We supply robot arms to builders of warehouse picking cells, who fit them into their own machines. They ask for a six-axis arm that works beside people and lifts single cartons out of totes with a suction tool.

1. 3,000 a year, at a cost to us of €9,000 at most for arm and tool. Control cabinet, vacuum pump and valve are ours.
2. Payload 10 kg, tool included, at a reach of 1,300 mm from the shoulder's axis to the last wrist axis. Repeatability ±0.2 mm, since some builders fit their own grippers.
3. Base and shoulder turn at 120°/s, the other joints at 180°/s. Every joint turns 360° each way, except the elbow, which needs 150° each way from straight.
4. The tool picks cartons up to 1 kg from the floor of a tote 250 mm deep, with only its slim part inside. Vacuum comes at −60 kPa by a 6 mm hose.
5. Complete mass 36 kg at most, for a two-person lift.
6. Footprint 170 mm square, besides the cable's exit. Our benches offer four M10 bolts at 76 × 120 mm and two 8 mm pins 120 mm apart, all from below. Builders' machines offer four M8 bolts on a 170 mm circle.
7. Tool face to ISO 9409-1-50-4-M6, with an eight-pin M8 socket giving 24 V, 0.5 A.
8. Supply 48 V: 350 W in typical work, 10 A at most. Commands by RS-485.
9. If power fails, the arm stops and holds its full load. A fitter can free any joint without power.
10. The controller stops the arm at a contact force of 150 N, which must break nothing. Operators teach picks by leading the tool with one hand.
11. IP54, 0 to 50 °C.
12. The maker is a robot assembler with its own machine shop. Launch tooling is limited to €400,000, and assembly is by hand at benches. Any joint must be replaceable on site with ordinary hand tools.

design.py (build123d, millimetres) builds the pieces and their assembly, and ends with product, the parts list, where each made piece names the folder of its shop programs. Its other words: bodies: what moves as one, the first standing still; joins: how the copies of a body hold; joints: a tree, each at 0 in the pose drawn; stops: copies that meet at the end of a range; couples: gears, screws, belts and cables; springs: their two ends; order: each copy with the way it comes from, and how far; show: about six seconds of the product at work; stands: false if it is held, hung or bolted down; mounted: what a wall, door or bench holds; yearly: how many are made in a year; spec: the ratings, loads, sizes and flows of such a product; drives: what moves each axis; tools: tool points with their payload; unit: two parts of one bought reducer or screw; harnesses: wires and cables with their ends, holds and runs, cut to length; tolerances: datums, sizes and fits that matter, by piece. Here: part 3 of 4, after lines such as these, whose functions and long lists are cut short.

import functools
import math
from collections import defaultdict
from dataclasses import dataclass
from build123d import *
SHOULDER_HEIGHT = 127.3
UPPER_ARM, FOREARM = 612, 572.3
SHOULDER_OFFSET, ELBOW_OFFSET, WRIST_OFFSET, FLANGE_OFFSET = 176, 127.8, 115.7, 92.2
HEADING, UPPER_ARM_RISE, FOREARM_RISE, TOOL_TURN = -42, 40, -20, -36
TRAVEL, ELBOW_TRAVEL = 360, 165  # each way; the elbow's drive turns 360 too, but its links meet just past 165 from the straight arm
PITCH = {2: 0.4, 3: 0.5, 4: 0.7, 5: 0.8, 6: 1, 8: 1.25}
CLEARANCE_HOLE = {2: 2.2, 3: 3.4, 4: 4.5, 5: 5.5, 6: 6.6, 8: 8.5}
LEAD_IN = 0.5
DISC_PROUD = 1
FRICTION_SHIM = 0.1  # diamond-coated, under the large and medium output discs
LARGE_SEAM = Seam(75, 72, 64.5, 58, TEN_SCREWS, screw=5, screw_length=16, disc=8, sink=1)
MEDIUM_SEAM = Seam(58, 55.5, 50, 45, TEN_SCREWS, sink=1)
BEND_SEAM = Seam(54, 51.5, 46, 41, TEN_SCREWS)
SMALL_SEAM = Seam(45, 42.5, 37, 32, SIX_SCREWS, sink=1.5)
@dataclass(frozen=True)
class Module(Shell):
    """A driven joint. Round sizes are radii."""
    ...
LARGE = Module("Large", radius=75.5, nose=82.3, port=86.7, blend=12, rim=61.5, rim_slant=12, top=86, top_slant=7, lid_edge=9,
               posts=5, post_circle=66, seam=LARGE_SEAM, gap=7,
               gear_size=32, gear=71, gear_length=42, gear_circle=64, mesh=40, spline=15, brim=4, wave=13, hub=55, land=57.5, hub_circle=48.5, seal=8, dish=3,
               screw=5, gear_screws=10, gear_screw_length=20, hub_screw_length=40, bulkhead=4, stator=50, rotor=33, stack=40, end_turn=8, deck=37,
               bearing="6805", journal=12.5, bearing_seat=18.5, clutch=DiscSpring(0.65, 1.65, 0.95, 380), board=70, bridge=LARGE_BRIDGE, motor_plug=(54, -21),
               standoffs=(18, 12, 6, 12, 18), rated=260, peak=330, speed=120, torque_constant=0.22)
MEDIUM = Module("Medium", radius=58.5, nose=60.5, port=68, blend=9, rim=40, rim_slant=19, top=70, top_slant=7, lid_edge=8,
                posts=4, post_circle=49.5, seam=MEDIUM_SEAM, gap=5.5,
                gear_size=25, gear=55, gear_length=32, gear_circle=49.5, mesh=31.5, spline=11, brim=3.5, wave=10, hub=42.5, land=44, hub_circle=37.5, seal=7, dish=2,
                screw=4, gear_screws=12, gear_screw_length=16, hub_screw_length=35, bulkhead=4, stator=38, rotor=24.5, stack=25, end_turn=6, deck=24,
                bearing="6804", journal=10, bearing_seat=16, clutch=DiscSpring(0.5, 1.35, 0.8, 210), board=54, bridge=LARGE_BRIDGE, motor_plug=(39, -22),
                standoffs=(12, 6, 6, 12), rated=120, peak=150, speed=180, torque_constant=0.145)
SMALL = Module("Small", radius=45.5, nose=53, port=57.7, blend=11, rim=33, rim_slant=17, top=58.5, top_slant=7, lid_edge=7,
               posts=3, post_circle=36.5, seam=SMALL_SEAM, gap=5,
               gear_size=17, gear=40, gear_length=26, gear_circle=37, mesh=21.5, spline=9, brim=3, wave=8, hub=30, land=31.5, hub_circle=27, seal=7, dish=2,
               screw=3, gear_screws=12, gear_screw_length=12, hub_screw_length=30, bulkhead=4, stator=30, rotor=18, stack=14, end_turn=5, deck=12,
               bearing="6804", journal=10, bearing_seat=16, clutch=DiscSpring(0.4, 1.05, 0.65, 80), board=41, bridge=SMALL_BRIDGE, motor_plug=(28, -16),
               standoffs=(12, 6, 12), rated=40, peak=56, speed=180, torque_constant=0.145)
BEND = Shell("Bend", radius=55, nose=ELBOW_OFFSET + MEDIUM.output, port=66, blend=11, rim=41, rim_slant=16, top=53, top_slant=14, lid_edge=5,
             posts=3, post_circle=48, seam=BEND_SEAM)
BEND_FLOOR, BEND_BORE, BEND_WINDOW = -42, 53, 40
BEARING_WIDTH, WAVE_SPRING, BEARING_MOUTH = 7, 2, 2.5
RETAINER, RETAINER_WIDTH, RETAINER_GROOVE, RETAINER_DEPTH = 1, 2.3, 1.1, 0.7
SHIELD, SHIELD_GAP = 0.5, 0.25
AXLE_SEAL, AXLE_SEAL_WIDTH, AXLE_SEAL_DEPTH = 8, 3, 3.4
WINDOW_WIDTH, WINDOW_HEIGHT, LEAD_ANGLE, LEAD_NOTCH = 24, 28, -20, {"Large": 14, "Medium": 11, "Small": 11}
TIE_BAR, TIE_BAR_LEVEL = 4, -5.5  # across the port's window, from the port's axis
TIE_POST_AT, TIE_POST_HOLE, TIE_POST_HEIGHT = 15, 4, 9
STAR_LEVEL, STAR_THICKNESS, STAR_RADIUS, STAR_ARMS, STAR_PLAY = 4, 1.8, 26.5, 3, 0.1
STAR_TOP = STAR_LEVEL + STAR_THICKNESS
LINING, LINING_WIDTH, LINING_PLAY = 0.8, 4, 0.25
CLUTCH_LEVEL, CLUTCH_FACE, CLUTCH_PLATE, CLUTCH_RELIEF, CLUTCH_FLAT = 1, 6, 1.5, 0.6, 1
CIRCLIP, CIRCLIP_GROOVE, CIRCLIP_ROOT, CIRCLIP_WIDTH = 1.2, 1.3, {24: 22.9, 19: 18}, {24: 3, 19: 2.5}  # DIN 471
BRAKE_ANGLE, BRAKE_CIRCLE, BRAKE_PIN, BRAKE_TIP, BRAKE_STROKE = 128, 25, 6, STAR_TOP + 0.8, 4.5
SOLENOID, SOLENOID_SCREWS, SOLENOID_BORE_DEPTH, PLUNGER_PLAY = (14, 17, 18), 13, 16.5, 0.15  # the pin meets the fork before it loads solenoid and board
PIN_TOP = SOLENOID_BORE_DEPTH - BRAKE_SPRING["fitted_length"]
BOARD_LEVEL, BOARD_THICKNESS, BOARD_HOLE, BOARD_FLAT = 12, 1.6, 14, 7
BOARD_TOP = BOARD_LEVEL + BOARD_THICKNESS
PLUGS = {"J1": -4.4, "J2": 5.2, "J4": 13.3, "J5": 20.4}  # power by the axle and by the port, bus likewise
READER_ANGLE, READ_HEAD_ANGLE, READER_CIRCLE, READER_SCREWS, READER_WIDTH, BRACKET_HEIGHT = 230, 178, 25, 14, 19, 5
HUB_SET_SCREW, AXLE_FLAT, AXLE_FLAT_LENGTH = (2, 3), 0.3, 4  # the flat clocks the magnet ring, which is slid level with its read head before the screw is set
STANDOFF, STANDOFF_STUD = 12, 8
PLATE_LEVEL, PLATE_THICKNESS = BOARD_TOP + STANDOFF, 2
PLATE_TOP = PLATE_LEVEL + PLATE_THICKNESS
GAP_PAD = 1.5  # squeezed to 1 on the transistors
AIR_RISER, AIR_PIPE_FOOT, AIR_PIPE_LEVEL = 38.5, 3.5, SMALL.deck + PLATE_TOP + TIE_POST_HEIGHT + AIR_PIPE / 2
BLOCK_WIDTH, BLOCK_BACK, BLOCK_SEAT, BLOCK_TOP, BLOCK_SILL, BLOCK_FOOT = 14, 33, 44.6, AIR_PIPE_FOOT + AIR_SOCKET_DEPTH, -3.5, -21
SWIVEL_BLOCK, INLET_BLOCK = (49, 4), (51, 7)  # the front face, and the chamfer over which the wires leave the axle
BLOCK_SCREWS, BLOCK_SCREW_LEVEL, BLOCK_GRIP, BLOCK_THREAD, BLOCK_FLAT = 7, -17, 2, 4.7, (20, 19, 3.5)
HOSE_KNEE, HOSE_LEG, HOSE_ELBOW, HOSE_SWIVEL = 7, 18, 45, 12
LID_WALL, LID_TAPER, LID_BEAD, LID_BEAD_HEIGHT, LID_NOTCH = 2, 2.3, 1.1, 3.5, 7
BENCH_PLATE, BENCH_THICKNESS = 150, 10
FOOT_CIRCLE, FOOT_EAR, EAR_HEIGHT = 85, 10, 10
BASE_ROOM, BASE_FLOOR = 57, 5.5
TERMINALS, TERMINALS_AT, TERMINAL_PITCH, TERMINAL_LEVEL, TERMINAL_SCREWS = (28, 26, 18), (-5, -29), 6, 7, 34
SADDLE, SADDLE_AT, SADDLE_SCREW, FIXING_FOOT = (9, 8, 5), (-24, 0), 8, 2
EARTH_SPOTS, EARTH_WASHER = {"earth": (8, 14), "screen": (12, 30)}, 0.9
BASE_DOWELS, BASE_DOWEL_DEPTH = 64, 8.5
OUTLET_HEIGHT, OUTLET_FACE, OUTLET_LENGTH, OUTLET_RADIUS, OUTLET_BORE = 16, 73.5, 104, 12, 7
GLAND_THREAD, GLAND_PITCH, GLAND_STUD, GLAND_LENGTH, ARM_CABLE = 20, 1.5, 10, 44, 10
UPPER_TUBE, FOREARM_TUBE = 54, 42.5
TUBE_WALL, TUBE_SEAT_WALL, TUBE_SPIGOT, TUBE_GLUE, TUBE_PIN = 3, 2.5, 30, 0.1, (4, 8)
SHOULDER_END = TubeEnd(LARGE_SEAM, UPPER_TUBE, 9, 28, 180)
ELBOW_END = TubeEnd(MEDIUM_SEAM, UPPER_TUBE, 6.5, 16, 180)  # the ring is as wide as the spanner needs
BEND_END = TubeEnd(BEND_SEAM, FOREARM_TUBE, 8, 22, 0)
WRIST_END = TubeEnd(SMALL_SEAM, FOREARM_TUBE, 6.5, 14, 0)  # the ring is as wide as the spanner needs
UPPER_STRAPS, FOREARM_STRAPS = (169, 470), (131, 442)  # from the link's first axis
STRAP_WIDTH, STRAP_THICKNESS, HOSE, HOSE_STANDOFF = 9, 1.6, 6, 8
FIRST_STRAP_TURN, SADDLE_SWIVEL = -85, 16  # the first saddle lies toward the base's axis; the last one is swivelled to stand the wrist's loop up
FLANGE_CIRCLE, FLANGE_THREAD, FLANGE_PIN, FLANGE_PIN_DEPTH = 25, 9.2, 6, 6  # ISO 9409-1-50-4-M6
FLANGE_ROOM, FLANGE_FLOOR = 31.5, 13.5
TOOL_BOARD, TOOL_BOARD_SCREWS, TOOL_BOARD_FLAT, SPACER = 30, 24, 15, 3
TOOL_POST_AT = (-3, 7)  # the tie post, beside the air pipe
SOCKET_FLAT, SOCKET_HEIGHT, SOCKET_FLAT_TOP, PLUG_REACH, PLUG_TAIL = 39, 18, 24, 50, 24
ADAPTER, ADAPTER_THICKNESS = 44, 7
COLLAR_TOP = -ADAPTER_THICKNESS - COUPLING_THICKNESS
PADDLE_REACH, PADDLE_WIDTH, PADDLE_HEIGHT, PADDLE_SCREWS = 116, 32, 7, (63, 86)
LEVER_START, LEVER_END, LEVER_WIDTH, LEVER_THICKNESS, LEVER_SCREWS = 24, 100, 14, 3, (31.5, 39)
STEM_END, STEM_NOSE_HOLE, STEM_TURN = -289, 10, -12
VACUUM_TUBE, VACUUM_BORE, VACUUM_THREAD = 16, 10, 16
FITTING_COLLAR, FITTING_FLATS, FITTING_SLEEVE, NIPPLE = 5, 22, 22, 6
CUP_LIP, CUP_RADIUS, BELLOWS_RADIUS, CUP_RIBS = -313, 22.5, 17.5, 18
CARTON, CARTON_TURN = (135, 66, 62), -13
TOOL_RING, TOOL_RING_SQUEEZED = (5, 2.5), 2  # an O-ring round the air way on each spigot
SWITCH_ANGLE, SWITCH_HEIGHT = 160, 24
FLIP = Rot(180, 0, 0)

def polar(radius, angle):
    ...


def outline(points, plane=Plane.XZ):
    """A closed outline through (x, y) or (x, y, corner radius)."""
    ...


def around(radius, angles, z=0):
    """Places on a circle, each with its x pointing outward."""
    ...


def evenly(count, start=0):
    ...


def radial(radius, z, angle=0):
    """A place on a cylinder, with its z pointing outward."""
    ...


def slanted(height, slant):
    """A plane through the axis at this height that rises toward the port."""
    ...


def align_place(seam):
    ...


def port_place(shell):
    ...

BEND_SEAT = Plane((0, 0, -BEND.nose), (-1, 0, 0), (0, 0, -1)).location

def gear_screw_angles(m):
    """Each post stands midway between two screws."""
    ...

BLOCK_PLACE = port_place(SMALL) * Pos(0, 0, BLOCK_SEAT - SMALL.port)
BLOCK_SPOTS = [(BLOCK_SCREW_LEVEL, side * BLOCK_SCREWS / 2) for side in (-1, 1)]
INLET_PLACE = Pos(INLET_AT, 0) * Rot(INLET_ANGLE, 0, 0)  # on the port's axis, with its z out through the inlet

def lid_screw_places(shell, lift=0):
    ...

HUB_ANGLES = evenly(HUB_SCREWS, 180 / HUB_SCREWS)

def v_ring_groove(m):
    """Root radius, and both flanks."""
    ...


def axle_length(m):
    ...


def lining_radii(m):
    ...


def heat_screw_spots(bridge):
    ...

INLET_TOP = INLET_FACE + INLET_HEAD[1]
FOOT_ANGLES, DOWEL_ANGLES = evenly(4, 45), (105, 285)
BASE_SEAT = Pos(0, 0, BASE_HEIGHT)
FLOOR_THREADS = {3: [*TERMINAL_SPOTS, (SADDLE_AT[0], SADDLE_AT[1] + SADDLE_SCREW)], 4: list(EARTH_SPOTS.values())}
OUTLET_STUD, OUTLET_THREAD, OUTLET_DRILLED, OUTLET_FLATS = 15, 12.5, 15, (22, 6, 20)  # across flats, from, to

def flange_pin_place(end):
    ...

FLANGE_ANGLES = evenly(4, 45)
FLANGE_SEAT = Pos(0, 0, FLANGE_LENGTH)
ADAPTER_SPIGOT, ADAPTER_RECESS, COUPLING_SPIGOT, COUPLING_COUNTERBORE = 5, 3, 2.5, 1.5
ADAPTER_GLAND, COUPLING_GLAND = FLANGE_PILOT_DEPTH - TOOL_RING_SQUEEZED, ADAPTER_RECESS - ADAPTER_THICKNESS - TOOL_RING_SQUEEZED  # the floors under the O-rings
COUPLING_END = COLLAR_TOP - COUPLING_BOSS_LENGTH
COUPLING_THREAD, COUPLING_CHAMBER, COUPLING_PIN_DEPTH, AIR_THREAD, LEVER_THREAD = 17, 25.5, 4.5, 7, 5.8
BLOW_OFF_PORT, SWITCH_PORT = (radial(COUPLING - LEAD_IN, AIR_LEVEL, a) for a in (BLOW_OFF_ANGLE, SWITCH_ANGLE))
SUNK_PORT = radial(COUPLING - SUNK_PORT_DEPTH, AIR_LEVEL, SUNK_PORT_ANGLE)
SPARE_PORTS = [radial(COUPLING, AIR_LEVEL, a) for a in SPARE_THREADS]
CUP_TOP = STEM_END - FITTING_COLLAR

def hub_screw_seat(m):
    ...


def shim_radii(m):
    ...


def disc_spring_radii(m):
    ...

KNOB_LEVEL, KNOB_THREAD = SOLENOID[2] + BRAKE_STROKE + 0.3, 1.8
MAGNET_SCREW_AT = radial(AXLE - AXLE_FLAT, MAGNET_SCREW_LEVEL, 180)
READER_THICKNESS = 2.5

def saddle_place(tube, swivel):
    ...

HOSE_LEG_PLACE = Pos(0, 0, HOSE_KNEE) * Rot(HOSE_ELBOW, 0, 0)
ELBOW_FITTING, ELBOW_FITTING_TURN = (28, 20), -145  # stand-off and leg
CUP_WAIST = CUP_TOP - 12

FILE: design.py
def make_cup_lip():
    with BuildPart() as rib:
        extrude(outline([(14.5, CUP_WAIST - 0.5), (16.5, CUP_WAIST - 0.5), (CUP_RADIUS - 0.5, CUP_LIP + 2), (CUP_RADIUS - 1, CUP_LIP + 1)]), amount=0.5, both=True)
    with BuildPart() as part:
        revolve(outline([(10, CUP_WAIST), (15, CUP_WAIST), (CUP_RADIUS, CUP_LIP + 0.8), (CUP_RADIUS, CUP_LIP), (CUP_RADIUS - 1.5, CUP_LIP), (13.5, CUP_WAIST - 2), (10, CUP_WAIST - 2)]), Axis.Z)
        with Locations(*around(0, evenly(CUP_RIBS, 10))):
            add(rib.part)
    return part.part


# ---------------------------------------------------------------- the arm's frames, in its working pose
UPRIGHT = Vector(0, 0, 1)
AHEAD = Vector(*polar(1, HEADING), 0)
SIDE = AHEAD.cross(UPRIGHT)


def rising(angle):
    ahead, up = polar(1, angle)
    return AHEAD * ahead + UPRIGHT * up


def frame(origin, x, z):
    return Plane(origin, x, z).location


def point(place, x=0, y=0, z=0):
    return [round(v, 3) for v in (place * Pos(x, y, z)).position]


def way(place, x=0, y=0, z=0):
    return [round(v, 7) for v in ((place * Pos(x, y, z)).position - place.position).normalized()]


ALONG_UPPER, ALONG_FORE = rising(UPPER_ARM_RISE), rising(FOREARM_RISE)
CUP_DROP = FLANGE_OFFSET - CUP_LIP - SHOULDER_HEIGHT - ALONG_UPPER.Z * UPPER_ARM - ALONG_FORE.Z * FOREARM
BENCH_AT = Pos(0, 0, CARTON[2] + CUP_DROP - BENCH_THICKNESS)  # the bench stands above the tote, whose floor is z = 0
BASE_AT = BENCH_AT * Pos(0, 0, BENCH_THICKNESS)
TURRET_AT = frame(BASE_AT.position + UPRIGHT * SHOULDER_HEIGHT, SIDE, UPRIGHT)
SHOULDER_AT = frame(TURRET_AT.position + SIDE * SHOULDER_OFFSET, ALONG_UPPER, SIDE)
ELBOW_AT = frame(SHOULDER_AT.position + ALONG_UPPER * UPPER_ARM, -ALONG_UPPER, SIDE)
BEND_AT = frame(ELBOW_AT.position - SIDE * ELBOW_OFFSET, ALONG_FORE, -SIDE)
WRIST_1_AT = frame(BEND_AT.position + ALONG_FORE * FOREARM, -ALONG_FORE, -SIDE)
WRIST_2_AT = frame(WRIST_1_AT.position + SIDE * WRIST_OFFSET, -SIDE, AHEAD)
WRIST_3_AT = frame(WRIST_2_AT.position - AHEAD * WRIST_OFFSET, AHEAD, UPRIGHT)
TOOL_AT = WRIST_3_AT * Pos(0, 0, -FLANGE_OFFSET) * Rot(0, 0, TOOL_TURN)
OUTLET_AT = BASE_AT * radial(OUTLET_FACE, OUTLET_HEIGHT)
FLOOR_AT = BASE_AT * Pos(0, 0, BASE_FLOOR)
TOOL_POST_PLACE = TOOL_AT * Pos(*TOOL_POST_AT, FLANGE_FLOOR + SPACER + BOARD_THICKNESS)
SOCKET_AT = TOOL_AT * radial(SOCKET_FLAT, SOCKET_HEIGHT)
HOSE_FITTING_PLACE = WRIST_2_AT * INLET_PLACE * Pos(0, 0, INLET_TOP) * Rot(0, 0, HOSE_SWIVEL)
HOSE_MOUTH = HOSE_FITTING_PLACE * HOSE_LEG_PLACE * Pos(0, 0, HOSE_LEG)
SWITCH_PLACE = TOOL_AT * SWITCH_PORT
BLOW_OFF_AT = TOOL_AT * BLOW_OFF_PORT * Rot(0, 0, ELBOW_FITTING_TURN)


@dataclass(frozen=True)
class Joint:
    name: str
    size: Module
    at: Location
    seat: Location  # the seam that its output flange sits in
    housing: str  # the body that carries the housing
    output: str
    angle: float  # in the working pose, from the middle of its range
    travel: float = TRAVEL


LINKS = ["base", "shoulder", "upper arm", "forearm", "wrist 1", "wrist 2", "tool"]

JOINTS = [Joint("base", LARGE, TURRET_AT, BASE_AT * BASE_SEAT, "shoulder", "base", HEADING),
          Joint("shoulder", LARGE, SHOULDER_AT, TURRET_AT * port_place(LARGE), "upper arm", "shoulder", UPPER_ARM_RISE),
          Joint("elbow", MEDIUM, ELBOW_AT, BEND_AT * BEND_SEAT, "upper arm", "forearm", FOREARM_RISE - UPPER_ARM_RISE, ELBOW_TRAVEL),
          Joint("wrist 1", SMALL, WRIST_1_AT, WRIST_2_AT * port_place(SMALL), "forearm", "wrist 1", FOREARM_RISE),
          Joint("wrist 2", SMALL, WRIST_2_AT, WRIST_3_AT * port_place(SMALL), "wrist 1", "wrist 2", 90),
          Joint("wrist 3", SMALL, WRIST_3_AT, TOOL_AT * FLANGE_SEAT, "wrist 2", "tool", TOOL_TURN)]

# ---------------------------------------------------------------- copies, joins and order of assembly
PLACES = defaultdict(list)
BODIES = defaultdict(list, {link: [] for link in LINKS})
JOINS = []
SADDLES = {}  # where each strap holds the hose
PARTS = {joint.name: {} for joint in JOINTS}  # the copies of each joint, by their role


def copies(piece, body, places):
    """Enters copies of a piece on a body, and gives their names."""
    names = [f"{piece}-{len(PLACES[piece]) + k + 1}" for k in range(len(places))]
    PLACES[piece] += places
    BODIES[body] += names
    return names


def copy(piece, body, place, held=None, join=None):
    name, = copies(piece, body, [place])
    if held:
        JOINS.append([name, held, join])
    return name


def put(names, come=None, travel=40, **more):
    step = {"put": [names] if isinstance(names, str) else names, **more}
    return {**step, "from": come, "travel": travel} if come else step


def screwed(piece, body, places):
    return put(copies(piece, body, places), way(places[0], z=1), 60)


def group(name, steps):
    return {"group": name, "steps": steps}


def shaft_kind(m):
    """Elbow and wrists share what sits on the motor shaft."""
    return "Large" if m is LARGE else "Small"


def drive_steps(joint):
    """Seals, gear and front bearing go on the shaft at the bench. All this slides in from the nose and is pressed into the rear bearing,
    whose inner ring stands on a sleeve from the lid's end. The output flange goes over it."""
    m, at, body, mine = joint.size, joint.at, joint.housing, PARTS[joint.name]
    rotor, front, out = f"{joint.name} rotor", way(at, z=-1), joint.seat * Pos(0, 0, -m.output)
    depth, kind = 2.6 * m.nose, shaft_kind(m)

    def bearing(z, outer_body):
        return [copy(f"Bearing {m.bearing} inner ring", rotor, at * Pos(0, 0, z), shaft, "press"), copy(f"Bearing {m.bearing} outer ring", outer_body, at * Pos(0, 0, z))]

    housing = mine["housing"] = copy("Inlet housing" if joint.name == "wrist 2" else f"{m.name} housing", body, at)
    shaft = mine["shaft"] = copy(f"{m.name} motor shaft", rotor, at)
    flange = mine["flange"] = copy(f"{m.name} output flange", joint.output, joint.seat)
    mine["stator"] = copy(f"{m.name} stator", body, at, housing, "glue")
    mine["rotor"] = copy(f"{m.name} rotor", rotor, at, shaft, "glue")
    mine["axle"] = copy(f"{m.name} wire axle", joint.output, at * Pos(0, 0, m.axle_foot), flange, "press")
    mine["wave"] = copy(f"{m.name} wave generator", rotor, at, shaft, "press")
    mine["spline"] = copy(f"{m.name} circular spline", joint.output, out)
    mine["flexspline"] = copy(f"{m.name} flexspline", body, at)
    gear = [mine["flexspline"], copy(f"{m.name} crossed roller outer race", body, at), copy(f"{m.name} crossed roller inner race", joint.output, out),
            mine["spline"], mine["wave"]]
    return [put(housing), put(bearing(m.rear_bearing, body), front, depth),
            put(copy(f"{kind} retaining ring", body, at * Pos(0, 0, m.rear_bearing - RETAINER), housing, "snap"), front, depth), put(mine["stator"], front, depth),
            group(f"{joint.name} shaft", [put(shaft), put(mine["rotor"], way(at, z=1), 80),
                                          put(copy("Axle seal", rotor, at * Pos(0, 0, m.front_bearing + AXLE_SEAL_DEPTH - AXLE_SEAL_WIDTH), shaft, "press"), front),
                                          put(copy(f"{m.name} grease shield", body, at * Pos(0, 0, m.shoulder - SHIELD)), front, 60),
                                          put(copy(f"{kind} V-ring", rotor, at * Pos(0, 0, v_ring_groove(m)[1]), shaft, "press"), front, 60)]),
            group(f"{joint.name} drive", [put(gear), put(f"@{joint.name} shaft", way(at, z=1), 70), put(bearing(m.front_bearing, joint.output), front)]),
            put(f"@{joint.name} drive", front, depth),
            screwed(f"{m.name} gear screw", body, [at * p for p in around(m.gear_circle, gear_screw_angles(m), m.shoulder + m.bulkhead)]),
            put(copy(f"{m.name} output seal", body, at * Pos(0, 0, LEAD_IN - m.nose), housing, "press"), front),
            group(f"{joint.name} output", [put(flange), put(mine["axle"], way(at, z=1)),
                                           put(copy(f"{kind} wave spring", joint.output, at * Pos(0, 0, m.front_bearing - WAVE_SPRING)), way(at, z=1), depth)]),
            put(f"@{joint.name} output", front, depth),
            screwed(f"{m.name} output screw", joint.output, [out * p * FLIP for p in around(m.hub_circle, HUB_ANGLES, hub_screw_seat(m))])]


def clutch_steps(joint):
    """The lined seat, the star, the lined plate and the disc spring go on the shaft's tail; the spring is pressed down for the circlip, and clamps the star."""
    m, rotor, deck, kind = joint.size, f"{joint.name} rotor", joint.at * Pos(0, 0, joint.size.deck), shaft_kind(joint.size)
    seat = copy(f"{kind} clutch seat", rotor, deck * Pos(0, 0, CLUTCH_LEVEL))
    star = copy(f"{kind} brake star", rotor, deck * Pos(0, 0, STAR_LEVEL) * Rot(0, 0, BRAKE_ANGLE + 180 / STAR_ARMS))
    plate = copy(f"{kind} clutch plate", rotor, deck * Pos(0, 0, STAR_TOP + LINING))
    lower, upper = (copy(f"{kind} clutch lining", rotor, deck * Pos(0, 0, z), carrier, "glue") for z, carrier in ((STAR_LEVEL - LINING, seat), (STAR_TOP, plate)))
    spring = copy(f"{m.name} disc spring", rotor, deck * Pos(0, 0, m.clutch_top - m.clutch.fitted))
    circlip = copy(f"{kind} circlip", rotor, deck * Pos(0, 0, m.clutch_top), PARTS[joint.name]["shaft"], "snap")
    return [group(f"{joint.name} clutch seat", [put(seat), put(lower, way(deck, z=1))]), group(f"{joint.name} clutch plate", [put(plate), put(upper, way(deck, z=-1))]),
            *[put(name, way(deck, z=1)) for name in (f"@{joint.name} clutch seat", star, f"@{joint.name} clutch plate", spring, circlip)]]


def control_steps(joint):
    """Brake, board, encoders and heat plate go in from the lid's end."""
    m, body, mine = joint.size, joint.housing, PARTS[joint.name]
    deck, rotor, rear, front = joint.at * Pos(0, 0, m.deck), f"{joint.name} rotor", way(joint.at, z=1), way(joint.at, z=-1)
    brake = mine["brake at"] = deck * Rot(0, 0, BRAKE_ANGLE) * Pos(BRAKE_CIRCLE, 0, BOARD_TOP)
    brackets = [deck * p for p in around(READER_CIRCLE, (READER_ANGLE, READ_HEAD_ANGLE), BOARD_TOP)]
    board = mine["board"] = copy(f"{m.name} drive board", body, deck * Pos(0, 0, BOARD_LEVEL))
    mine["solenoid"], mine["pin"] = copy("Brake solenoid", body, brake, board, "solder"), copy("Brake pin", f"{joint.name} brake pin", brake)
    mine["spring"] = copy("Brake spring", body, brake * Pos(0, 0, PIN_TOP))
    plate = mine["plate"] = copy(f"{m.name} heat plate", body, deck * Pos(0, 0, PLATE_LEVEL))
    block_at = deck * Pos(*m.bridge.at, PLATE_LEVEL - m.bridge.block[2])
    block = copy(f"{m.bridge.name} heat block", body, block_at)
    mine["grommet"] = copy("Axle grommet", joint.output, joint.at * Pos(0, 0, m.axle_foot + axle_length(m)), mine["axle"], "press")
    mine["tie post"] = copy("Tie post", body, deck * Pos(TIE_POST_AT, 0, PLATE_TOP), plate, "snap")
    return [*clutch_steps(joint),
            group(f"{joint.name} brake", [put(mine["solenoid"]), put(mine["spring"], front), put(mine["pin"], front),
                                          screwed("Brake knob", f"{joint.name} brake pin", [brake * Pos(0, 0, KNOB_LEVEL)])]),
            group(f"{joint.name} board", [put(board), put([copy("Reader bracket", body, p, board, "solder") for p in brackets], rear), put(f"@{joint.name} brake", rear),
                                          screwed("Screw M2x6", body, [brake * p * FLIP for p in around(SOLENOID_SCREWS / 2, (90, 270), -BOARD_THICKNESS)])]),
            put(f"@{joint.name} board", rear, 60),
            put(copy("Motor encoder wheel", rotor, deck, mine["shaft"], "press"), rear),
            put(copy("Motor encoder reader", body, brackets[0] * Pos(0, 0, BRACKET_HEIGHT)), path=[[3.2 * v for v in way(brackets[0], x=1)], [40 * v for v in rear]]),
            put(copy("Output encoder ring", joint.output, deck), rear),
            put(copy("Hub set screw", joint.output, deck * MAGNET_SCREW_AT * Pos(0, 0, HUB_SET_SCREW[1])), way(deck * MAGNET_SCREW_AT, z=1), 5),
            put(copy("Output encoder head", body, brackets[1] * Pos(0, 0, BRACKET_HEIGHT)), rear),
            screwed("Screw M2x6", body, [b * p for b in brackets for p in around(READER_SCREWS / 2, (90, 270), BRACKET_HEIGHT + READER_THICKNESS)]),
            screwed(f"Standoff {STANDOFF} mm", body, [deck * p * Rot(0, 0, 30) for p in around(m.post_circle, m.post_angles, BOARD_TOP)]),
            group(f"{joint.name} plate", [put(plate), put(copy("Axle bush", body, deck * Pos(0, 0, PLATE_LEVEL), plate, "press"), front), put(block, front),
                                          screwed("Heat block screw", body, [deck * Pos(*spot, PLATE_TOP) for spot in heat_screw_spots(m.bridge)]), put(mine["tie post"], rear),
                                          put(copy(f"{m.bridge.name} thermal pad", body, block_at * Pos(0, 0, -GAP_PAD), block, "glue"), front)]),
            put(f"@{joint.name} plate", rear),
            put(mine["grommet"], rear),
            put([copy(f"Standoff {length} mm", body, deck * p * Rot(0, 0, 30)) for length, p in zip(m.standoffs, around(m.post_circle, m.post_angles, PLATE_TOP))], rear)]


def air_seal(body, place, held):
    return put(copy("Air seal", body, place, held, "press"), way(place, z=1))


def air_block_steps(joint, piece):
    """The block gets its seals on the bench, and goes in through the port."""
    at, body = joint.at, joint.housing
    block = copy(piece, body, at)
    inside, outside = [put(block), air_seal(body, at * Pos(AIR_RISER, 0, BLOCK_TOP), block)], []
    if piece == "Swivel block":
        inside.append(air_seal(body, at * radial(SWIVEL_BLOCK[0], 0), block))
    else:
        inside.append(put(copy("Sealing ball", body, at * Pos(BLOCK_BACK + 2, 0), block, "press"), way(at, x=-1)))
        stem = copy("Inlet stem", body, at * INLET_PLACE, block, "glue")
        JOINS.append([stem, "Inlet housing-1", "glue"])
        outside.append(put(stem, way(at * INLET_PLACE, z=1), 60))
    return [group(piece.lower(), inside), put(f"@{piece.lower()}", way(at, x=1)),
            screwed("Screw M2x6", body, [at * BLOCK_PLACE * Pos(*spot, BLOCK_GRIP) for spot in BLOCK_SPOTS]), *outside]


def air_pipe_steps(joint, piece):
    """Once the next link is on and its wires are up the axle, the pipe is pushed into both its seals from the lid's end, and tied down on the post."""
    mine = PARTS[joint.name]
    mine["pipe"] = copy(piece, joint.housing, joint.at)
    tie = copy("Pipe tie", joint.housing, joint.at * Pos(TIE_POST_AT, 0, AIR_PIPE_LEVEL), mine["tie post"], "tie")
    JOINS.append([tie, mine["pipe"], "tie"])
    return [put(mine["pipe"], way(joint.at, z=1), 150), put(tie, in_place="tied")]


def module(joint, *more):
    return group(f"{joint.name} joint", [*drive_steps(joint), *control_steps(joint), *more])


def seam_screws(seam, at, body, sink=0):
    # They are left loose at this step, and tightened through the gap with a spanner after the twist
    return screwed(f"Seam screw M{seam.screw}", body, [at * p * Rot(0, 0, 30) for p in around(seam.circle, seam.angles, DISC_PROUD - sink)])


def output_seam_screws(joint):
    return seam_screws(joint.size.seam, joint.seat, joint.output, joint.size.seam.sink)


def friction_shim(joint):
    """It is laid in the seat before the seam's screws."""
    return put(copy(f"{joint.size.name} friction shim", joint.output, joint.seat), way(joint.seat, z=1))


def twisted_on(name, seam, at, body, side):
    """The heads pass the keyholes, the two sides are twisted home, and the alignment screw locks them. side: 1 if the disc comes, -1 if the seat does."""
    return [put(name, way(at, z=side), turn={"at": point(at), "axis": way(at, z=1), "angle": -side * seam.twist}),
            screwed("Alignment screw", body, [at * align_place(seam)])]


def seam_rings(joint):
    name = joint.size.name
    slide = copy(f"{name} slide ring", joint.output, joint.seat)
    return [put(slide, in_place="opened"), put(copy(f"{name} flat ring", joint.output, joint.seat), in_place="opened")]


def tube_link(name, body, start, finish, first, last):
    """A tube with its two flanges, which are pinned while the glue is wet, as a group."""
    tube = copy(f"{name} tube", body, start * Pos(0, 0, first[1].length))
    steps = [put(tube)]
    for at, (piece, end) in ((start, first), (finish, last)):
        flange, hole = copy(f"{piece} tube flange", body, at, tube, "glue"), at * flange_pin_place(end)
        steps += [put(flange, way(at, z=-1)), put(copy("Tube pin", body, hole * Pos(0, 0, -TUBE_PIN[1]), flange, "press"), way(hole, z=1))]
    return group(f"{body} tube", steps)


def lid_steps(shell, at, body, lid, screw):
    rear = way(at, z=1)
    return [put(copy(f"{shell.name} lid gasket", body, at * slanted(shell.rim, shell.rim_slant).location), rear, 70), put(copy(lid, body, at), rear, 70),
            screwed(screw, body, [at * p for p in lid_screw_places(shell, LID_WALL)])]


def strap_places(at, rise, stations):
    return [frame(at.position + rising(rise) * station, rising(rise + 90), rising(rise)) for station in stations]


def base_steps():
    up = list(UPRIGHT)
    plate = copy("Bench plate", "base", BENCH_AT)
    ears = [BASE_AT * p for p in around(FOOT_CIRCLE, FOOT_ANGLES, EAR_HEIGHT)]
    earths = [FLOOR_AT * Pos(*spot) for spot in EARTH_SPOTS.values()]
    return [put(plate), put([copy("Base dowel", "base", BENCH_AT * p, plate, "press") for p in around(BASE_DOWELS, DOWEL_ANGLES, BENCH_THICKNESS - 8)], up),
            put(copy("Base", "base", BASE_AT), up), put(copies("Base washer", "base", ears), up), screwed("Base bolt", "base", [p * Pos(0, 0, 1.6) for p in ears]),
            put([copy("Terminal block", "base", FLOOR_AT * Pos(*TERMINALS_AT)), copy("Tie saddle", "base", FLOOR_AT * Pos(*SADDLE_AT))], up),
            screwed("Button screw M3x6", "base", [FLOOR_AT * Pos(*spot, FIXING_FOOT) for spot in FLOOR_THREADS[3]]),
            put(copies("Earth washer", "base", earths), up), screwed("Earth screw", "base", [p * Pos(0, 0, EARTH_WASHER) for p in earths]),
            screwed("Cable outlet", "base", [OUTLET_AT]), screwed("Cable gland", "base", [OUTLET_AT * Pos(0, 0, OUTLET_LENGTH)])]


def arm_steps():
    base, shoulder, elbow, wrist_1, wrist_2, wrist_3 = JOINTS
    ports = [SHOULDER_AT * port_place(LARGE), ELBOW_AT * port_place(MEDIUM), BEND_AT * port_place(BEND), WRIST_1_AT * port_place(SMALL)]
    board_screws = [TOOL_AT * p for p in around(TOOL_BOARD_SCREWS, (90, 270), FLANGE_FLOOR)]
    steps = []
    for joint in (base, shoulder):
        steps += [friction_shim(joint), output_seam_screws(joint), module(joint), *twisted_on(f"@{joint.name} joint", LARGE_SEAM, joint.seat, joint.output, 1)]
    steps += [seam_screws(LARGE_SEAM, ports[0], "upper arm"), tube_link("Upper arm", "upper arm", *ports[:2], ("Shoulder", SHOULDER_END), ("Elbow", ELBOW_END)),
              *twisted_on("@upper arm tube", LARGE_SEAM, ports[0], "upper arm", 1),
              module(elbow, seam_screws(MEDIUM_SEAM, ports[1], "upper arm")), *twisted_on("@elbow joint", MEDIUM_SEAM, ports[1], "upper arm", -1),
              group("bend", [put(copy("Elbow bend", "forearm", BEND_AT)), friction_shim(elbow), output_seam_screws(elbow), seam_screws(BEND_SEAM, ports[2], "forearm")]),
              *twisted_on("@bend", MEDIUM_SEAM, elbow.seat, "forearm", -1),
              tube_link("Forearm", "forearm", *ports[2:], ("Bend", BEND_END), ("Wrist", WRIST_END)), *twisted_on("@forearm tube", BEND_SEAM, ports[2], "forearm", 1)]
    for joint, before, block in ((wrist_1, None, None), (wrist_2, wrist_1, "Inlet block"), (wrist_3, wrist_2, "Swivel block")):
        port = joint.at * port_place(SMALL)
        more = [*air_block_steps(joint, block), output_seam_screws(before)] if before else [seam_screws(SMALL_SEAM, port, joint.housing)]
        steps += [module(joint, *more), *twisted_on(f"@{joint.name} joint", SMALL_SEAM, port, joint.housing, -1)]
    steps += [group("tool flange", [put(copy("Tool flange", "tool", TOOL_AT)), screwed("Tool socket", "tool", [SOCKET_AT]),
                                    air_seal("tool", TOOL_AT * Pos(0, 0, FLANGE_FLOOR), "Tool flange-1"),
                                    put(copies("Board spacer", "tool", board_screws), list(UPRIGHT)),
                                    put(copy("Tool board", "tool", TOOL_AT * Pos(0, 0, FLANGE_FLOOR + SPACER)), list(UPRIGHT)),
                                    put(copy("Tie post", "tool", TOOL_POST_PLACE, "Tool board-1", "snap"), list(UPRIGHT)),
                                    screwed("Tool board screw", "tool", [p * Pos(0, 0, SPACER + BOARD_THICKNESS) for p in board_screws]),
                                    output_seam_screws(wrist_3)]),
              *twisted_on("@tool flange", SMALL_SEAM, wrist_3.seat, "tool", -1),
              *air_pipe_steps(wrist_2, "Wrist air pipe"), *air_pipe_steps(wrist_3, "Tool air pipe")]
    for joint in JOINTS:
        steps += seam_rings(joint)
    for name, body, port in zip(("Shoulder", "Elbow", "Bend", "Wrist"), ("upper arm", "upper arm", "forearm", "forearm"), ports):
        steps.append(put(copy(f"{name} tube ring", body, port), in_place="opened"))
    for joint in JOINTS:
        steps += lid_steps(joint.size, joint.at, joint.housing, f"{joint.size.name} lid", "Button screw M3x6")
    return steps + lid_steps(BEND, BEND_AT, "forearm", "Elbow cap", "Button screw M3x8")


def tool_steps():
    up, down, under = list(UPRIGHT), list(-UPRIGHT), TOOL_AT * Pos(0, 0, COLLAR_TOP)
    adapter, fitting = copy("Tool adapter", "tool", TOOL_AT), copy("Cup fitting", "tool", TOOL_AT)
    blow_off = [copy("Blow-off fitting", "tool", BLOW_OFF_AT), copy("Blow-off release ring", "tool", BLOW_OFF_AT * radial(*ELBOW_FITTING[::-1]))]
    seals = copies("Tool O-ring", "tool", [TOOL_AT * Pos(0, 0, floor + TOOL_RING_SQUEEZED / 2) for floor in (COUPLING_GLAND, ADAPTER_GLAND)])
    bellows = copy("Suction cup bellows", "tool", TOOL_AT, fitting, "press")  # stretched over the barb, which carries the load
    return [group("coupling", [put(copy("Tool coupling", "tool", TOOL_AT)),
                               *[screwed("Blanking screw", "tool", [TOOL_AT * p * Pos(0, 0, -0.2)]) for p in (SUNK_PORT, *SPARE_PORTS)],
                               screwed("Vacuum switch", "tool", [SWITCH_PLACE]), put(blow_off, way(BLOW_OFF_AT, z=1)), put(seals[0], up),
                               put(copy("Paddle lever", "tool", under), down), screwed("Lever screw", "tool", [under * Pos(x, 0, 0.04) * FLIP for x in LEVER_SCREWS]),
                               put(copy("Paddle", "tool", under), up), screwed("Button screw M3x6", "tool", [under * Pos(x, 0, PADDLE_HEIGHT - 1) for x in PADDLE_SCREWS])]),
            group("adapter", [put(adapter), put(copy("Tool dowel", "tool", TOOL_AT * Pos(FLANGE_CIRCLE, 0, -ADAPTER_THICKNESS - 3.5), adapter, "press"), up), put(seals[1], up)]),
            put("@adapter", down), put("@coupling", down),
            screwed("Tool screw", "tool", [under * p * FLIP for p in around(FLANGE_CIRCLE, FLANGE_ANGLES, COUPLING_COUNTERBORE)]),
            put(copy("Vacuum tube", "tool", TOOL_AT), down), put(copy("Collar", "tool", TOOL_AT), down, 290),
            put(copy("Stem", "tool", TOOL_AT * Rot(0, 0, STEM_TURN)), down, 290), put(copy("Stem spring", "tool", TOOL_AT), down), put(fitting, down),
            put(copy("Mesh filter", "tool", TOOL_AT * Pos(0, 0, CUP_TOP - NIPPLE), fitting, "press"), down),
            put([bellows, copy("Suction cup lip", "tool", TOOL_AT)], down), screwed("Tool plug", "tool", [SOCKET_AT])]


def strap_steps():
    (first, second), (third, last) = strap_places(SHOULDER_AT, UPPER_ARM_RISE, UPPER_STRAPS), strap_places(BEND_AT, FOREARM_RISE, FOREARM_STRAPS)
    for piece, link, place, tube, swivel in (("Upper arm strap", "Upper arm", first * Rot(0, 0, FIRST_STRAP_TURN), UPPER_TUBE, 0), ("Upper arm strap", "Upper arm", second, UPPER_TUBE, 0),
                                             ("Forearm strap", "Forearm", third, FOREARM_TUBE, 0), ("Wrist strap", "Forearm", last, FOREARM_TUBE, SADDLE_SWIVEL)):
        SADDLES[copy(piece, link.lower(), place, f"{link} tube-1", "tie")] = place * saddle_place(tube, swivel)
    inlet = [copy("Hose fitting", "wrist 1", HOSE_FITTING_PLACE), copy("Release ring", "wrist 1", HOSE_MOUTH * Pos(0, 0, -3))]
    return [put(inlet, way(HOSE_FITTING_PLACE, z=1)), put(list(SADDLES), in_place="tied")]


ORDER = base_steps() + arm_steps() + tool_steps() + strap_steps()
ORDER.append(put(copy("Picked carton", "tool", TOOL_AT * Pos(0, 0, CUP_LIP - CARTON[2]) * Rot(0, 0, CARTON_TURN)), way(TOOL_AT, y=1), 100))


# ---------------------------------------------------------------- wiring
# 48 V, 10 A: from the control box by the arm cable to the terminals in the base, then from board to board; the controller shares it out as POWER_LINKS says.
# Mains, the 10 A fuse, the link from 0 V to earth and the absorber for braking energy (2 ohms, on from 52 V) are in the box; the arm carries extra-low voltage only.
# The cable's earth core and screen are bolted to the base. Each board bonds its own housing to 0 V, so that a chafed wire blows the fuse.
# The wire is fine-stranded, in PTFE (AWG18 bears 11.7 A, AWG22 6.6 A). Where it gets thinner, the elbow's board has a fuse, and the tool board has its own.
# The base's power pair is AWG16, the size with which its JST VH plug is rated for the full current.
# 12 V, 1 A and 3.3 V, 0.1 A: made on each drive board, for gate drivers and brake, and for both processors, encoders and bus.
# The box's stop contactor cuts the 48 V and puts the absorber across the arm; under 39 V the 12 V converters shut off by themselves, and the brake pins drop.
# If a lowering arm drives the rail up instead, a latch on each drive board cuts gate drivers and brake coil at 55 V. Neither way needs firmware.
# 24 V, 0.6 A: made on the tool board, for the tool socket and the vacuum switch, which answers on digital input 0.
# Each motor hangs on the bridge of its own board (J3). The brake solenoid (J6) and both encoders (J7, J8) stand on that board.
WRIST_FUSE, TOOL_FUSE = 5, 1
FUSED_NETS = {("elbow", "+48V"): "+48V_WRISTS>+48V", ("wrist 3", "+48V"): "+48V>+48V_IN"}
POWER_LINKS = {"base": ("AWG16", 10), "shoulder": ("AWG18", 7), "upper arm": ("AWG18", 5), "elbow": ("AWG22", 2.8),
               "wrist 1": ("AWG22", 2), "wrist 2": ("AWG22", 1.2), "wrist 3": ("AWG22", 0.4)}
AXLE_LENGTHS, TUBE_LENGTHS = {"base": 220, "shoulder": 195, "elbow": 247, "wrist 1": 173, "wrist 2": 173, "wrist 3": 135}, {"upper arm": 550, "elbow": 530}
POST_TAILS = {"Large": (49, 58), "Medium": (31, 42), "Small": (17, 31)}  # of the power pair and the bus pair, from the tie to their plugs
PORT_TAILS = {"Large": (102, 98), "Medium": (92, 83), "Small": (72, 68)}
MOTOR_LEADS = {"Large": ("AWG14", 95, 3.8), "Medium": ("AWG16", 80, 3), "Small": ("AWG22", 70, 2.1)}  # size, length, pitch
BUS_WIRE, KEYED = "AWG24", "each pair is cut to reach its own socket from its tie"
PAIRS = {"power": (("+48V", "red"), ("GND", "black")), "bus": (("RS485_A", "white"), ("RS485_B", "black"))}
BY_AXLE, BY_PORT = {"power": "J1", "bus": "J4"}, {"power": "J2", "bus": "J5"}
RISERS = {"J3": -8.5, "J2": -2, "J5": 9}
PIPED_TAILS, PIPE_TIE_LEVEL, BESIDE_THE_PIPE, AXLE_SIDES = (28, 29), 40, 3.5, {"wrist 2": (-80, 90), "wrist 3": (-90, TOOL_TURN - 240)}
SOCKET_PINS = (("AI2", "white"), ("AI3", "brown"), ("DI1", "green"), ("DI0", "yellow"), ("+24V", "grey"), ("DO1", "pink"), ("DO0", "blue"), ("GND", "red"))


def plug(joint, ref, **more):
    return {"board": PARTS[joint.name]["board"], "ref": ref, **more}


def piped(joint):
    return PARTS[joint.name].get("pipe")


def post_tie(joint, **more):
    at = point(joint.at, TIE_POST_AT, -4.3 if piped(joint) else -3.8, joint.size.deck + PLATE_TOP + TIE_POST_HEIGHT)
    return {"tie": PARTS[joint.name]["tie post"], "at": at, "along": way(joint.at, x=1), **more}


def terminals(side):
    """The four mouths at one end of the terminal block."""
    at = point(FLOOR_AT * Pos(*TERMINALS_AT), side * TERMINALS[0] / 2, 0, TERMINAL_LEVEL)
    return {"on": "Terminal block-1", "by": "spring", "at": at, "out": [side, 0, 0], "row": [0, 1, 0], "pitch": TERMINAL_PITCH}


def bar_tie(casting, shell, at):
    """On the outer edge of the bar in a port's window."""
    wall = (BLOCK_SEAT if shell is SMALL else shell.radius) - (1.5 if shell is LARGE else 0.1)
    return {"tie": casting, "at": point(at, wall, 0, TIE_BAR_LEVEL + TIE_BAR / 2 + 2.2), "along": way(at, x=1)}


def port_tie(joint):
    if pipe := piped(joint):  # the air block covers the bar, so the wires are tied to the pipe over it
        return {"tie": pipe, "at": point(joint.at, AIR_RISER, BESIDE_THE_PIPE, PIPE_TIE_LEVEL), "along": way(joint.at, z=1), "after": pipe}
    return bar_tie(PARTS[joint.name]["housing"], joint.size, joint.at)


def over_the_edge(joint, ref):
    """From a plug, over the board's flat and down beside it, or to the tie on an air pipe."""
    m = joint.size
    x, y = m.motor_plug if ref == "J3" else (m.plug_row, PLUGS[ref])
    top, edge, riser = m.deck + PLATE_TOP + (1 if ref == "J5" else 9), m.board - 2.7, RISERS[ref] - (2 if piped(joint) else 0)
    if piped(joint) and ref != "J3":
        return [point(joint.at, (x + AIR_RISER) / 2, (y + BESIDE_THE_PIPE) / 2, PIPE_TIE_LEVEL + 10)]
    return [point(joint.at, (x + edge) / 2, (y + riser) / 2, top), point(joint.at, edge, riser, top - 8), point(joint.at, edge, riser, m.deck + 6)]


def through_the_axle(joint):
    """The free length from the tie on the post, and its way down the bore, where it winds a little round an air pipe."""
    first, last = AXLE_SIDES.get(joint.name, (0, 0))
    return [AXLE_LENGTHS[joint.name], *[point(joint.at, *polar(BESIDE_THE_PIPE if piped(joint) else 0, last + (first - last) * share), joint.size.axle_foot + axle_length(joint.size) * share)
                                        for share in (1, 0.7, 0.4, 0.1)]]


def twisted(*via):
    return {"via": list(via), "cover": "twisted"}


def plugs(end, joint, refs, **more):
    return {f"{pair} {end}": plug(joint, refs[pair], keyed=KEYED, **more) for pair in PAIRS}


def post_tails(end, joint):
    return [twisted("post", length, f"{pair} {end}") for pair, length in zip(PAIRS, POST_TAILS[joint.size.name])]


def port_tails(end, joint, hold):
    return [twisted(f"{pair} {end}", length, *over_the_edge(joint, BY_PORT[pair]), hold) for pair, length in zip(PAIRS, PIPED_TAILS if piped(joint) else PORT_TAILS[joint.size.name])]


def link_wires(link, single_end=None):
    """From the plugs at end a to those at end b, or to one end with four pins."""
    sizes = {"power": POWER_LINKS[link], "bus": (BUS_WIRE, 0.06)}
    cores = [(pair, pin, net, colour) for pair in PAIRS for pin, (net, colour) in enumerate(PAIRS[pair], 1)]
    return [[FUSED_NETS.get((link, net), net), f"{pair} a.{pin}", f"{single_end}.{k}" if single_end else f"{pair} b.{pin}", f"{sizes[pair][0]} PTFE flex {colour}", sizes[pair][1]]
            for k, (pair, pin, net, colour) in enumerate(cores, 1)]


def harness(name, after, ends, runs, **more):
    return {"name": name, "after": after, "ends": ends, "runs": runs, **more}


def axle_wires(first, second):
    """They are plugged and tied in the second joint's port on the bench. As the two joints meet, their crimped tail is fed up the first one's axle,
    where it gets its housings and its other tie."""
    met = f"@{max(first, second, key=JOINTS.index).name} joint"
    ends = plugs("a", first, BY_AXLE, fitted_in_place=True, after=met) | plugs("b", second, BY_PORT)
    over_the_block = [point(second.at, BLOCK_SEAT + 2, 2, BLOCK_TOP + 1)] if piped(second) else []
    runs = [*post_tails("a", first), twisted("post", *through_the_axle(first), *over_the_block, "bar"), *port_tails("b", second, "bar")]
    return harness(f"{first.name} link", PARTS[second.name]["grommet"], ends, runs, holds={"post": post_tie(first, after=met), "bar": port_tie(second)},
                   wires=link_wires(first.name))


def tube_wires(link, first, second):
    """They are fitted to the first joint on the bench, and the tube goes over them. Their slack lets them be threaded and tied in the second joint's port
    before that seam closes."""
    if link == "elbow":
        refs, holds = BY_AXLE, {"post": post_tie(first), "first bar": bar_tie("Elbow bend-1", BEND, BEND_AT)}
        runs = [*post_tails("a", first), twisted("post", *through_the_axle(first), point(BEND_AT, z=BEND_FLOOR), point(BEND_AT, 12, 0, -12), "first bar")]
    else:
        refs, holds, runs = BY_PORT, {"first bar": port_tie(first)}, port_tails("a", first, "first bar")
    ends = plugs("a", first, refs) | plugs("b", second, BY_PORT, fitted_in_place=True, after=f"@{second.name} joint")
    runs += [twisted("first bar", TUBE_LENGTHS[link], "bar"), *port_tails("b", second, "bar")]
    return harness(f"{link} link", PARTS[first.name]["grommet"], ends, runs, holds={**holds, "bar": port_tie(second)}, wires=link_wires(link))

def motor_leads(joint):
    m = joint.size
    size, length, pitch = MOTOR_LEADS[m.name]
    exit_at = joint.at * radial(m.stator - 2.2, m.stack_end + m.end_turn / 2, LEAD_ANGLE)
    ends = {"drive": plug(joint, "J3"), "motor": {"on": PARTS[joint.name]["stator"], "by": "lead", "at": point(exit_at), "out": way(exit_at, z=1), "row": way(exit_at, y=1), "pitch": pitch}}
    wires = [[f"PHASE_{phase}", f"drive.{k + 1}", f"motor.{k + 1}", f"{size} silicone {colour}", m.amps] for k, (phase, colour) in enumerate(zip("UVW", ("yellow", "green", "blue")))]
    return harness(f"{joint.name} motor", f"@{joint.name} board", ends, [["drive", length, *over_the_edge(joint, "J3"), "motor"]], wires=wires)


def arm_cable():
    """Its jacket ends in the base. Both pairs go to the terminal block, the earth core and the screen's sleeved drain wire to the floor."""
    gland, feed = OUTLET_FACE + OUTLET_LENGTH + GLAND_LENGTH, POWER_LINKS["base"][1]
    ends = {"box": {"by": "open", "at": point(BASE_AT, 45, 150, ARM_CABLE / 2), "out": [1, -0.3, 0]},
            "strip": {"by": "strip", "at": point(BASE_AT, BASE_ROOM - 5, 0, OUTLET_HEIGHT), "along": [-1, 0, 0]}, "terminals": terminals(1),
            **{name: {"on": f"Earth screw-{k}", "by": "ring M4", "at": point(FLOOR_AT, *spot, EARTH_WASHER), "out": [1, -0.5, 0], "row": [0, 0, 1]}
               for k, (name, spot) in enumerate(EARTH_SPOTS.items(), 1)}}
    holds = {"gland": {"by": "Cable gland-1", "at": point(BASE_AT, gland - 20, 0, OUTLET_HEIGHT), "along": [-1, 0, 0]}}
    runs = [["box", 330, point(BASE_AT, gland + 5, 85, 8), point(BASE_AT, gland + 40, 40, 12), "gland", 150, "strip"],
            ["strip", 54, "terminals"], ["strip", 40, "earth"], ["strip", 44, "screen"]]
    cores = [("+48V", "red", 1.5, feed, "terminals.1"), ("GND", "black", 1.5, feed, "terminals.2"), ("RS485_A", "white", 0.25, 0.06, "terminals.3"),
             ("RS485_B", "black", 0.25, 0.06, "terminals.4"), ("PE", "green-yellow", 1.5, 0, "earth.1"), ("SCREEN", "grey", 0.5, 0, "screen.1")]
    return harness("arm cable", "Cable gland-1", ends, runs, holds=holds,
                   wires=[[net, f"strip.{k}", end, f"{size} mm2 {colour}", amps] for k, (net, colour, size, amps, end) in enumerate(cores, 1)],
                   cables=[{"kind": "3x1.5+2x0.25 grey screened cable with a twisted pair and a drain wire", "d": ARM_CABLE, "from": "box", "to": "strip",
                            "cores": [[net, str(k), str(k), f"{colour} {size} mm2", amps] for k, (net, colour, size, amps, _) in enumerate(cores, 1)]}])


def base_feed():
    """From the terminal block over the saddle; both pairs go up the axle as the base joint is set on."""
    base, met = JOINTS[0], "@base joint"
    ends = {"terminals": terminals(-1), **plugs("a", base, BY_AXLE, fitted_in_place=True, after=met)}
    holds = {"post": post_tie(base, after=met), "saddle": {"tie": "Tie saddle-1", "at": point(FLOOR_AT, *SADDLE_AT, SADDLE[2] + 2.2), "along": [1, 0, 0]}}
    runs = [*post_tails("a", base), twisted("post", *through_the_axle(base), "saddle"), twisted("saddle", 56, point(FLOOR_AT, -40, -14, TERMINAL_LEVEL), "terminals")]
    return harness("base feed", "Cable gland-1", ends, runs, holds=holds, wires=link_wires("base", "terminals"))


def tool_feed():
    wrist, met = JOINTS[-1], "@tool flange"
    ends = {"tool": {"board": "Tool board-1", "ref": "J1"}, **plugs("a", wrist, BY_AXLE, fitted_in_place=True, after=met)}
    holds = {"post": post_tie(wrist, after=met),
             "tool post": {"tie": f"Tie post-{len(JOINTS) + 1}", "at": point(TOOL_POST_PLACE, 0, -3.4, TIE_POST_HEIGHT - 2), "along": way(TOOL_AT, x=1, z=1)}}
    runs = [*post_tails("a", wrist), twisted("post", *through_the_axle(wrist), "tool post"), ["tool post", 13, "tool"]]
    return harness("tool feed", "Tool board screw-1", ends, runs, holds=holds, wires=link_wires("wrist 3", "tool"))


def socket_leads():
    ends = {"board": {"board": "Tool board-1", "ref": "J2", "fitted_in_place": True},
            "socket": {"on": "Tool socket-1", "by": "lead", "at": point(SOCKET_AT, z=-7), "out": way(SOCKET_AT, z=-1), "row": way(SOCKET_AT, y=1), "pitch": 0.85}}
    wires = [[net, f"board.{k + 1}", f"socket.{k + 1}", f"AWG30 silicone {colour}", 0.6 if k > 3 else 0.01] for k, (net, colour) in enumerate(SOCKET_PINS)]
    return harness("tool socket", "Tool board screw-1", ends, [["board", 20, "socket"]], wires=wires)


def switch_lead():
    tail, inlet = SOCKET_AT * Pos(0, -PLUG_TAIL, PLUG_REACH - SOCKET_FLAT + 3), SWITCH_PLACE * radial(5, SWITCH_HEIGHT - 5, 170)
    ends = {"plug": {"on": "Tool socket-1", "drawn": "Tool plug-1", "by": "M8 8", "at": point(tail), "out": way(tail, y=-1)},
            "switch": {"on": "Vacuum switch-1", "by": "lead", "at": point(inlet), "out": way(inlet, z=1)}}
    curl = [point(TOOL_AT, *polar(radius, angle), z) for radius, angle, z in ((60, -55, 20), (61, -90, 25), (63, -125, 27), (63, -160, 26), (62, -188, 15))]
    cores = [["+24V", "5", "1", "brown", 0.03], ["DI0", "4", "2", "black", 0.01], ["GND", "8", "3", "blue", 0.03]]
    return harness("vacuum switch", "Tool plug-1", ends, [["plug", 208, *curl, "switch"]],
                   cables=[{"kind": "3x0.25 grey cable", "d": 5, "from": "plug", "to": "switch", "cores": cores}])


def beside_the_arm(*points):
    return [point(Pos(BASE_AT.position + SIDE * side + AHEAD * ahead + UPRIGHT * up)) for side, ahead, up in points]


def vacuum_hose():
    """Each of its three loops is long enough for the whole range of the joints that it crosses: base and shoulder, the elbow, and wrist 1."""
    # Behind the base it goes on to the pump and its valve at the control box
    holds = {f"s{k}": {"by": name, "at": point(saddle), "along": way(saddle, z=1)} for k, (name, saddle) in enumerate(SADDLES.items(), 1)}
    ends = {"pump": {"by": "open", "at": point(BASE_AT, -22, 98, ARM_CABLE / 2), "out": [1, 2, 0]},
            "inlet": {"on": "Hose fitting-1", "by": "fitting", "at": point(HOSE_MOUTH), "out": way(HOSE_MOUTH, z=1)}}
    shoulder = beside_the_arm((-215, -200, 5), (-255, -360, 5), (-110, -450, 55), (10, -350, 110), (70, -195, 150), (90, -35, 190))
    top, = strap_places(SHOULDER_AT, UPPER_ARM_RISE, UPPER_STRAPS[1:])
    round_the_tube = [point(top, *polar(UPPER_TUBE + HOSE, share * FIRST_STRAP_TURN), share * (UPPER_STRAPS[0] - UPPER_STRAPS[1])) for share in (0.75, 0.5, 0.25)]
    elbow = beside_the_arm((170, 353, 570), (150, 363, 626), (150, 420, 653), (125, 465, 660), (95, 509, 644), (70, 536, 606), (55, 556, 557))
    wrist = beside_the_arm((40, 945, 405), (60, 1000, 400), (116, 1000, 415), (130, 930, 425), (120, 845, 410), (113, 800, 370), (110, 805, 300), (105, 850, 262), (108, 920, 280))
    runs = [["pump", 1280, *shoulder, "s1", 321, *round_the_tube, "s2", 482, *elbow, "s3", 315, "s4", 600, *wrist, "inlet"]]
    return harness("vacuum hose", "Wrist strap-1", ends, runs, holds=holds, cables=[{"kind": "white PA hose 6x4", "d": HOSE, "from": "pump", "to": "inlet"}])


def harnesses():
    base, shoulder, elbow, wrist_1, wrist_2, wrist_3 = JOINTS
    return [arm_cable(), base_feed(), axle_wires(shoulder, base), tube_wires("upper arm", shoulder, elbow), tube_wires("elbow", elbow, wrist_1), axle_wires(wrist_1, wrist_2),
            axle_wires(wrist_2, wrist_3), tool_feed(), *map(motor_leads, JOINTS), socket_leads(), switch_lead(), vacuum_hose()]


HARNESSES = harnesses()

# ---------------------------------------------------------------- list of pieces
ALUMINIUM, BRIGHT, PLATED, BLACK, GREY, ORANGE = "aluminium 6061-T6", "aluminium", "zinc steel", "black anodised", "#77777b paint", "#ff7a0c plastic"


def made(material, finish, *names, **more):
    return {name: {"folder": name.lower().replace(" ", "_"), "material": material, "finish": finish, **more} for name in names}


def bought(name, finish, material, grams, **more):
    return {"bought": name, "finish": finish, "material": material, "grams": grams, **more}


def locked(screw, **more):
    return {"bought": f"{screw} thread lock", **more}


def thread(male, d, place, length, pitch=None):
    """A thread that runs from a place along its -z."""
    return {"male": male, "d": d, "pitch": pitch or PITCH[d], "from": point(place), "to": point(place, z=-length)}


def module_pieces(m, gear_grams, motor_grams, motor_torque):
    gear = f"strain wave reducer size {m.gear_size}, ratio 100, high-torque hollow hat type with crossed roller bearing"
    motor = f"frameless servo motor 48 V, {2 * m.stator} x {m.stack}, {motor_torque}"
    race, spring, (bore, outside) = m.gear_length - m.spline - m.brim - 1, m.clutch, disc_spring_radii(m)
    outer = [thread(False, m.screw, p, race) for p in around(m.gear_circle, gear_screw_angles(m), m.shoulder - m.brim)]
    inner = [thread(False, m.screw, p * FLIP, race) for p in around(m.hub_circle, HUB_ANGLES, m.gear_face + m.spline)]
    parts = (("crossed roller outer race", {"threads": outer}), ("crossed roller inner race", {"threads": inner}), ("circular spline", {}), ("flexspline", {}), ("wave generator", {}))
    return {**made("aluminium A380", GREY, f"{m.name} housing"), **made(ALUMINIUM, BRIGHT, f"{m.name} output flange"),
            **made("steel C45", "steel", f"{m.name} motor shaft"), **made("stainless steel 304", "stainless steel", f"{m.name} wire axle", f"{m.name} grease shield"),
            **made("aluminium 5052-H32", BRIGHT, f"{m.name} heat plate"), **made("FR4", "green plastic", f"{m.name} drive board"),
            **made("ASA", ORANGE, f"{m.name} lid"), **made("PTFE", "#dcdce0 plastic", f"{m.name} slide ring", flexible=True),
            **made("rubber NBR", "black rubber", f"{m.name} flat ring"), **made("foam", "black rubber", f"{m.name} lid gasket"),
            **{f"{m.name} {part}": bought(gear, "steel", "steel", grams, **more) for (part, more), grams in zip(parts, gear_grams)},
            f"{m.name} stator": bought(motor, "copper", "steel", motor_grams[0]),
            f"{m.name} rotor": bought(motor, "blackened steel", "steel", motor_grams[1]),
            f"{m.name} output seal": bought(f"radial shaft seal {2 * m.land:g} x {2 * m.gear} x {m.seal} NBR", "black rubber", "rubber NBR", round(m.gear * m.seal / 12)),
            f"{m.name} disc spring": bought(f"disc spring {2 * outside} x {2 * bore:g} x {spring.thickness}, free height {spring.free}, {spring.newtons} N at {spring.fitted}",
                                            "blackened steel", "spring steel", round(0.025 * (outside ** 2 - bore ** 2) * spring.thickness, 1)),
            f"{m.name} gear screw": locked(f"ISO4762 M{m.screw}x{m.gear_screw_length} 12.9"),
            f"{m.name} output screw": locked(f"ISO4762 M{m.screw}x{m.hub_screw_length} 12.9")}


def shared_pieces(m):
    """These come in two sizes, and the elbow takes one or the other."""
    length, width, _ = m.bridge.block
    bore, outside = lining_radii(m)
    return {**made("alloy steel 42CrMo4", "steel", f"{m.name} brake star"), **made("sintered steel", "steel", f"{m.name} clutch seat", f"{m.name} clutch plate"),
            **made(ALUMINIUM, BRIGHT, f"{m.name} heat block"),
            f"{m.name} clutch lining": bought(f"dry friction washer {2 * outside:g} x {2 * bore:g} x {LINING}, ground, friction 0.35 to 0.45 on steel", "#4a4036 plastic", "phenolic", round(m.tail / 22, 1)),
            f"{m.name} V-ring": bought(f"V-ring seal VA-{2 * v_ring_groove(m)[0]:g}, NBR", "black rubber", "rubber NBR", round(m.collar / 6.5, 1)),
            f"{m.name} retaining ring": bought(f"spiral retaining ring for a {2 * m.bearing_seat:g} bore, {RETAINER} x {RETAINER_WIDTH}", "blackened steel", "spring steel", round(m.bearing_seat / 9, 1)),
            f"{m.name} thermal pad": bought(f"self-adhesive soft thermal pad {length} x {width} x {GAP_PAD}", "grey rubber", "silicone", round(length * width / 240, 1)),
            **{f"Bearing {m.bearing} {part} ring": {"bought": f"BEARING {m.bearing} 2RZ"} for part in ("inner", "outer")},
            f"{m.name} wave spring": bought(f"wave spring washer for bearing {m.bearing}, 0.4 thick, free height 3.8, 90 N at {WAVE_SPRING}", "steel", "spring steel", 1),
            f"{m.name} circlip": bought(f"circlip DIN 471 {2 * m.tail:g} x {CIRCLIP}", "blackened steel", "spring steel", round(m.tail / 7, 1))}


BRAKE_UNIT = f"pull solenoid 15 ohms 1.5 W, conical pole, 1.1 N at {BRAKE_STROKE} mm on a 12 V pulse, with hardened through pin and release knob"
CUP_UNIT = "bellows suction cup 45 mm, polyurethane"
INLET_UNIT, BLOW_OFF_UNIT = "push-in 45 degree swivel elbow fitting M5 for 6 mm hose", "self-sealing push-in swivel elbow fitting M5 for 6 mm hose"
PIECES = {
    **module_pieces(LARGE, (790, 700, 420, 320, 310), (1300, 570), "3.3 N m rated, 9 N m peak"),
    **module_pieces(MEDIUM, (380, 320, 200, 160, 130), (530, 270), "1.5 N m rated, 4 N m peak"),
    **module_pieces(SMALL, (180, 160, 90, 80, 55), (240, 62), "0.5 N m rated, 1.3 N m peak"),
    **shared_pieces(LARGE), **shared_pieces(SMALL),
    **{f"{m.name} friction shim": bought(f"diamond-coated friction shim {2 * shim_radii(m)[1]:g} x {2 * shim_radii(m)[0]:g} x {FRICTION_SHIM}, with ten {CLEARANCE_HOLE[m.seam.screw]} holes",
                                         "steel", "spring steel", grams) for m, grams in ((LARGE, 4), (MEDIUM, 2.6))},
    **made("mild steel S235", "#4a5058 paint", "Bench plate"),
    **made(ALUMINIUM, BRIGHT, "Base", "Tool flange", "Tool adapter", *[f"{end} tube flange" for end in ("Shoulder", "Elbow", "Bend", "Wrist")]),
    **made("aluminium 6063-T6", BRIGHT, "Upper arm tube", "Forearm tube"),
    **made("aluminium A380", GREY, "Inlet housing"),
    **made("aluminium A380", GREY, "Elbow bend"),
    **made("ASA", ORANGE, "Elbow cap", "Collar", "Stem"),
    **made("foam", "black rubber", "Bend lid gasket"),
    **made("rubber NBR", "black rubber", *[f"{end} tube ring" for end in ("Shoulder", "Elbow", "Bend", "Wrist")]),
    **made("spring steel", "steel", "Brake spring"),
    **made("FR4", "green plastic", "Tool board"),
    **made("alloy steel 42CrMo4", "blackened steel", "Paddle lever"),
    **made("PA6", "#2c2c30 plastic", "Paddle"),
    **made(ALUMINIUM, BRIGHT, "Cable outlet", threads=[thread(True, GLAND_THREAD, Pos(0, 0, -2 * GLAND_PITCH), OUTLET_STUD - 2 * GLAND_PITCH, GLAND_PITCH)]),
    **made(ALUMINIUM, BLACK, "Tool coupling", threads=[thread(False, VACUUM_THREAD, Pos(0, 0, COUPLING_END) * FLIP, COUPLING_THREAD, 1)]),
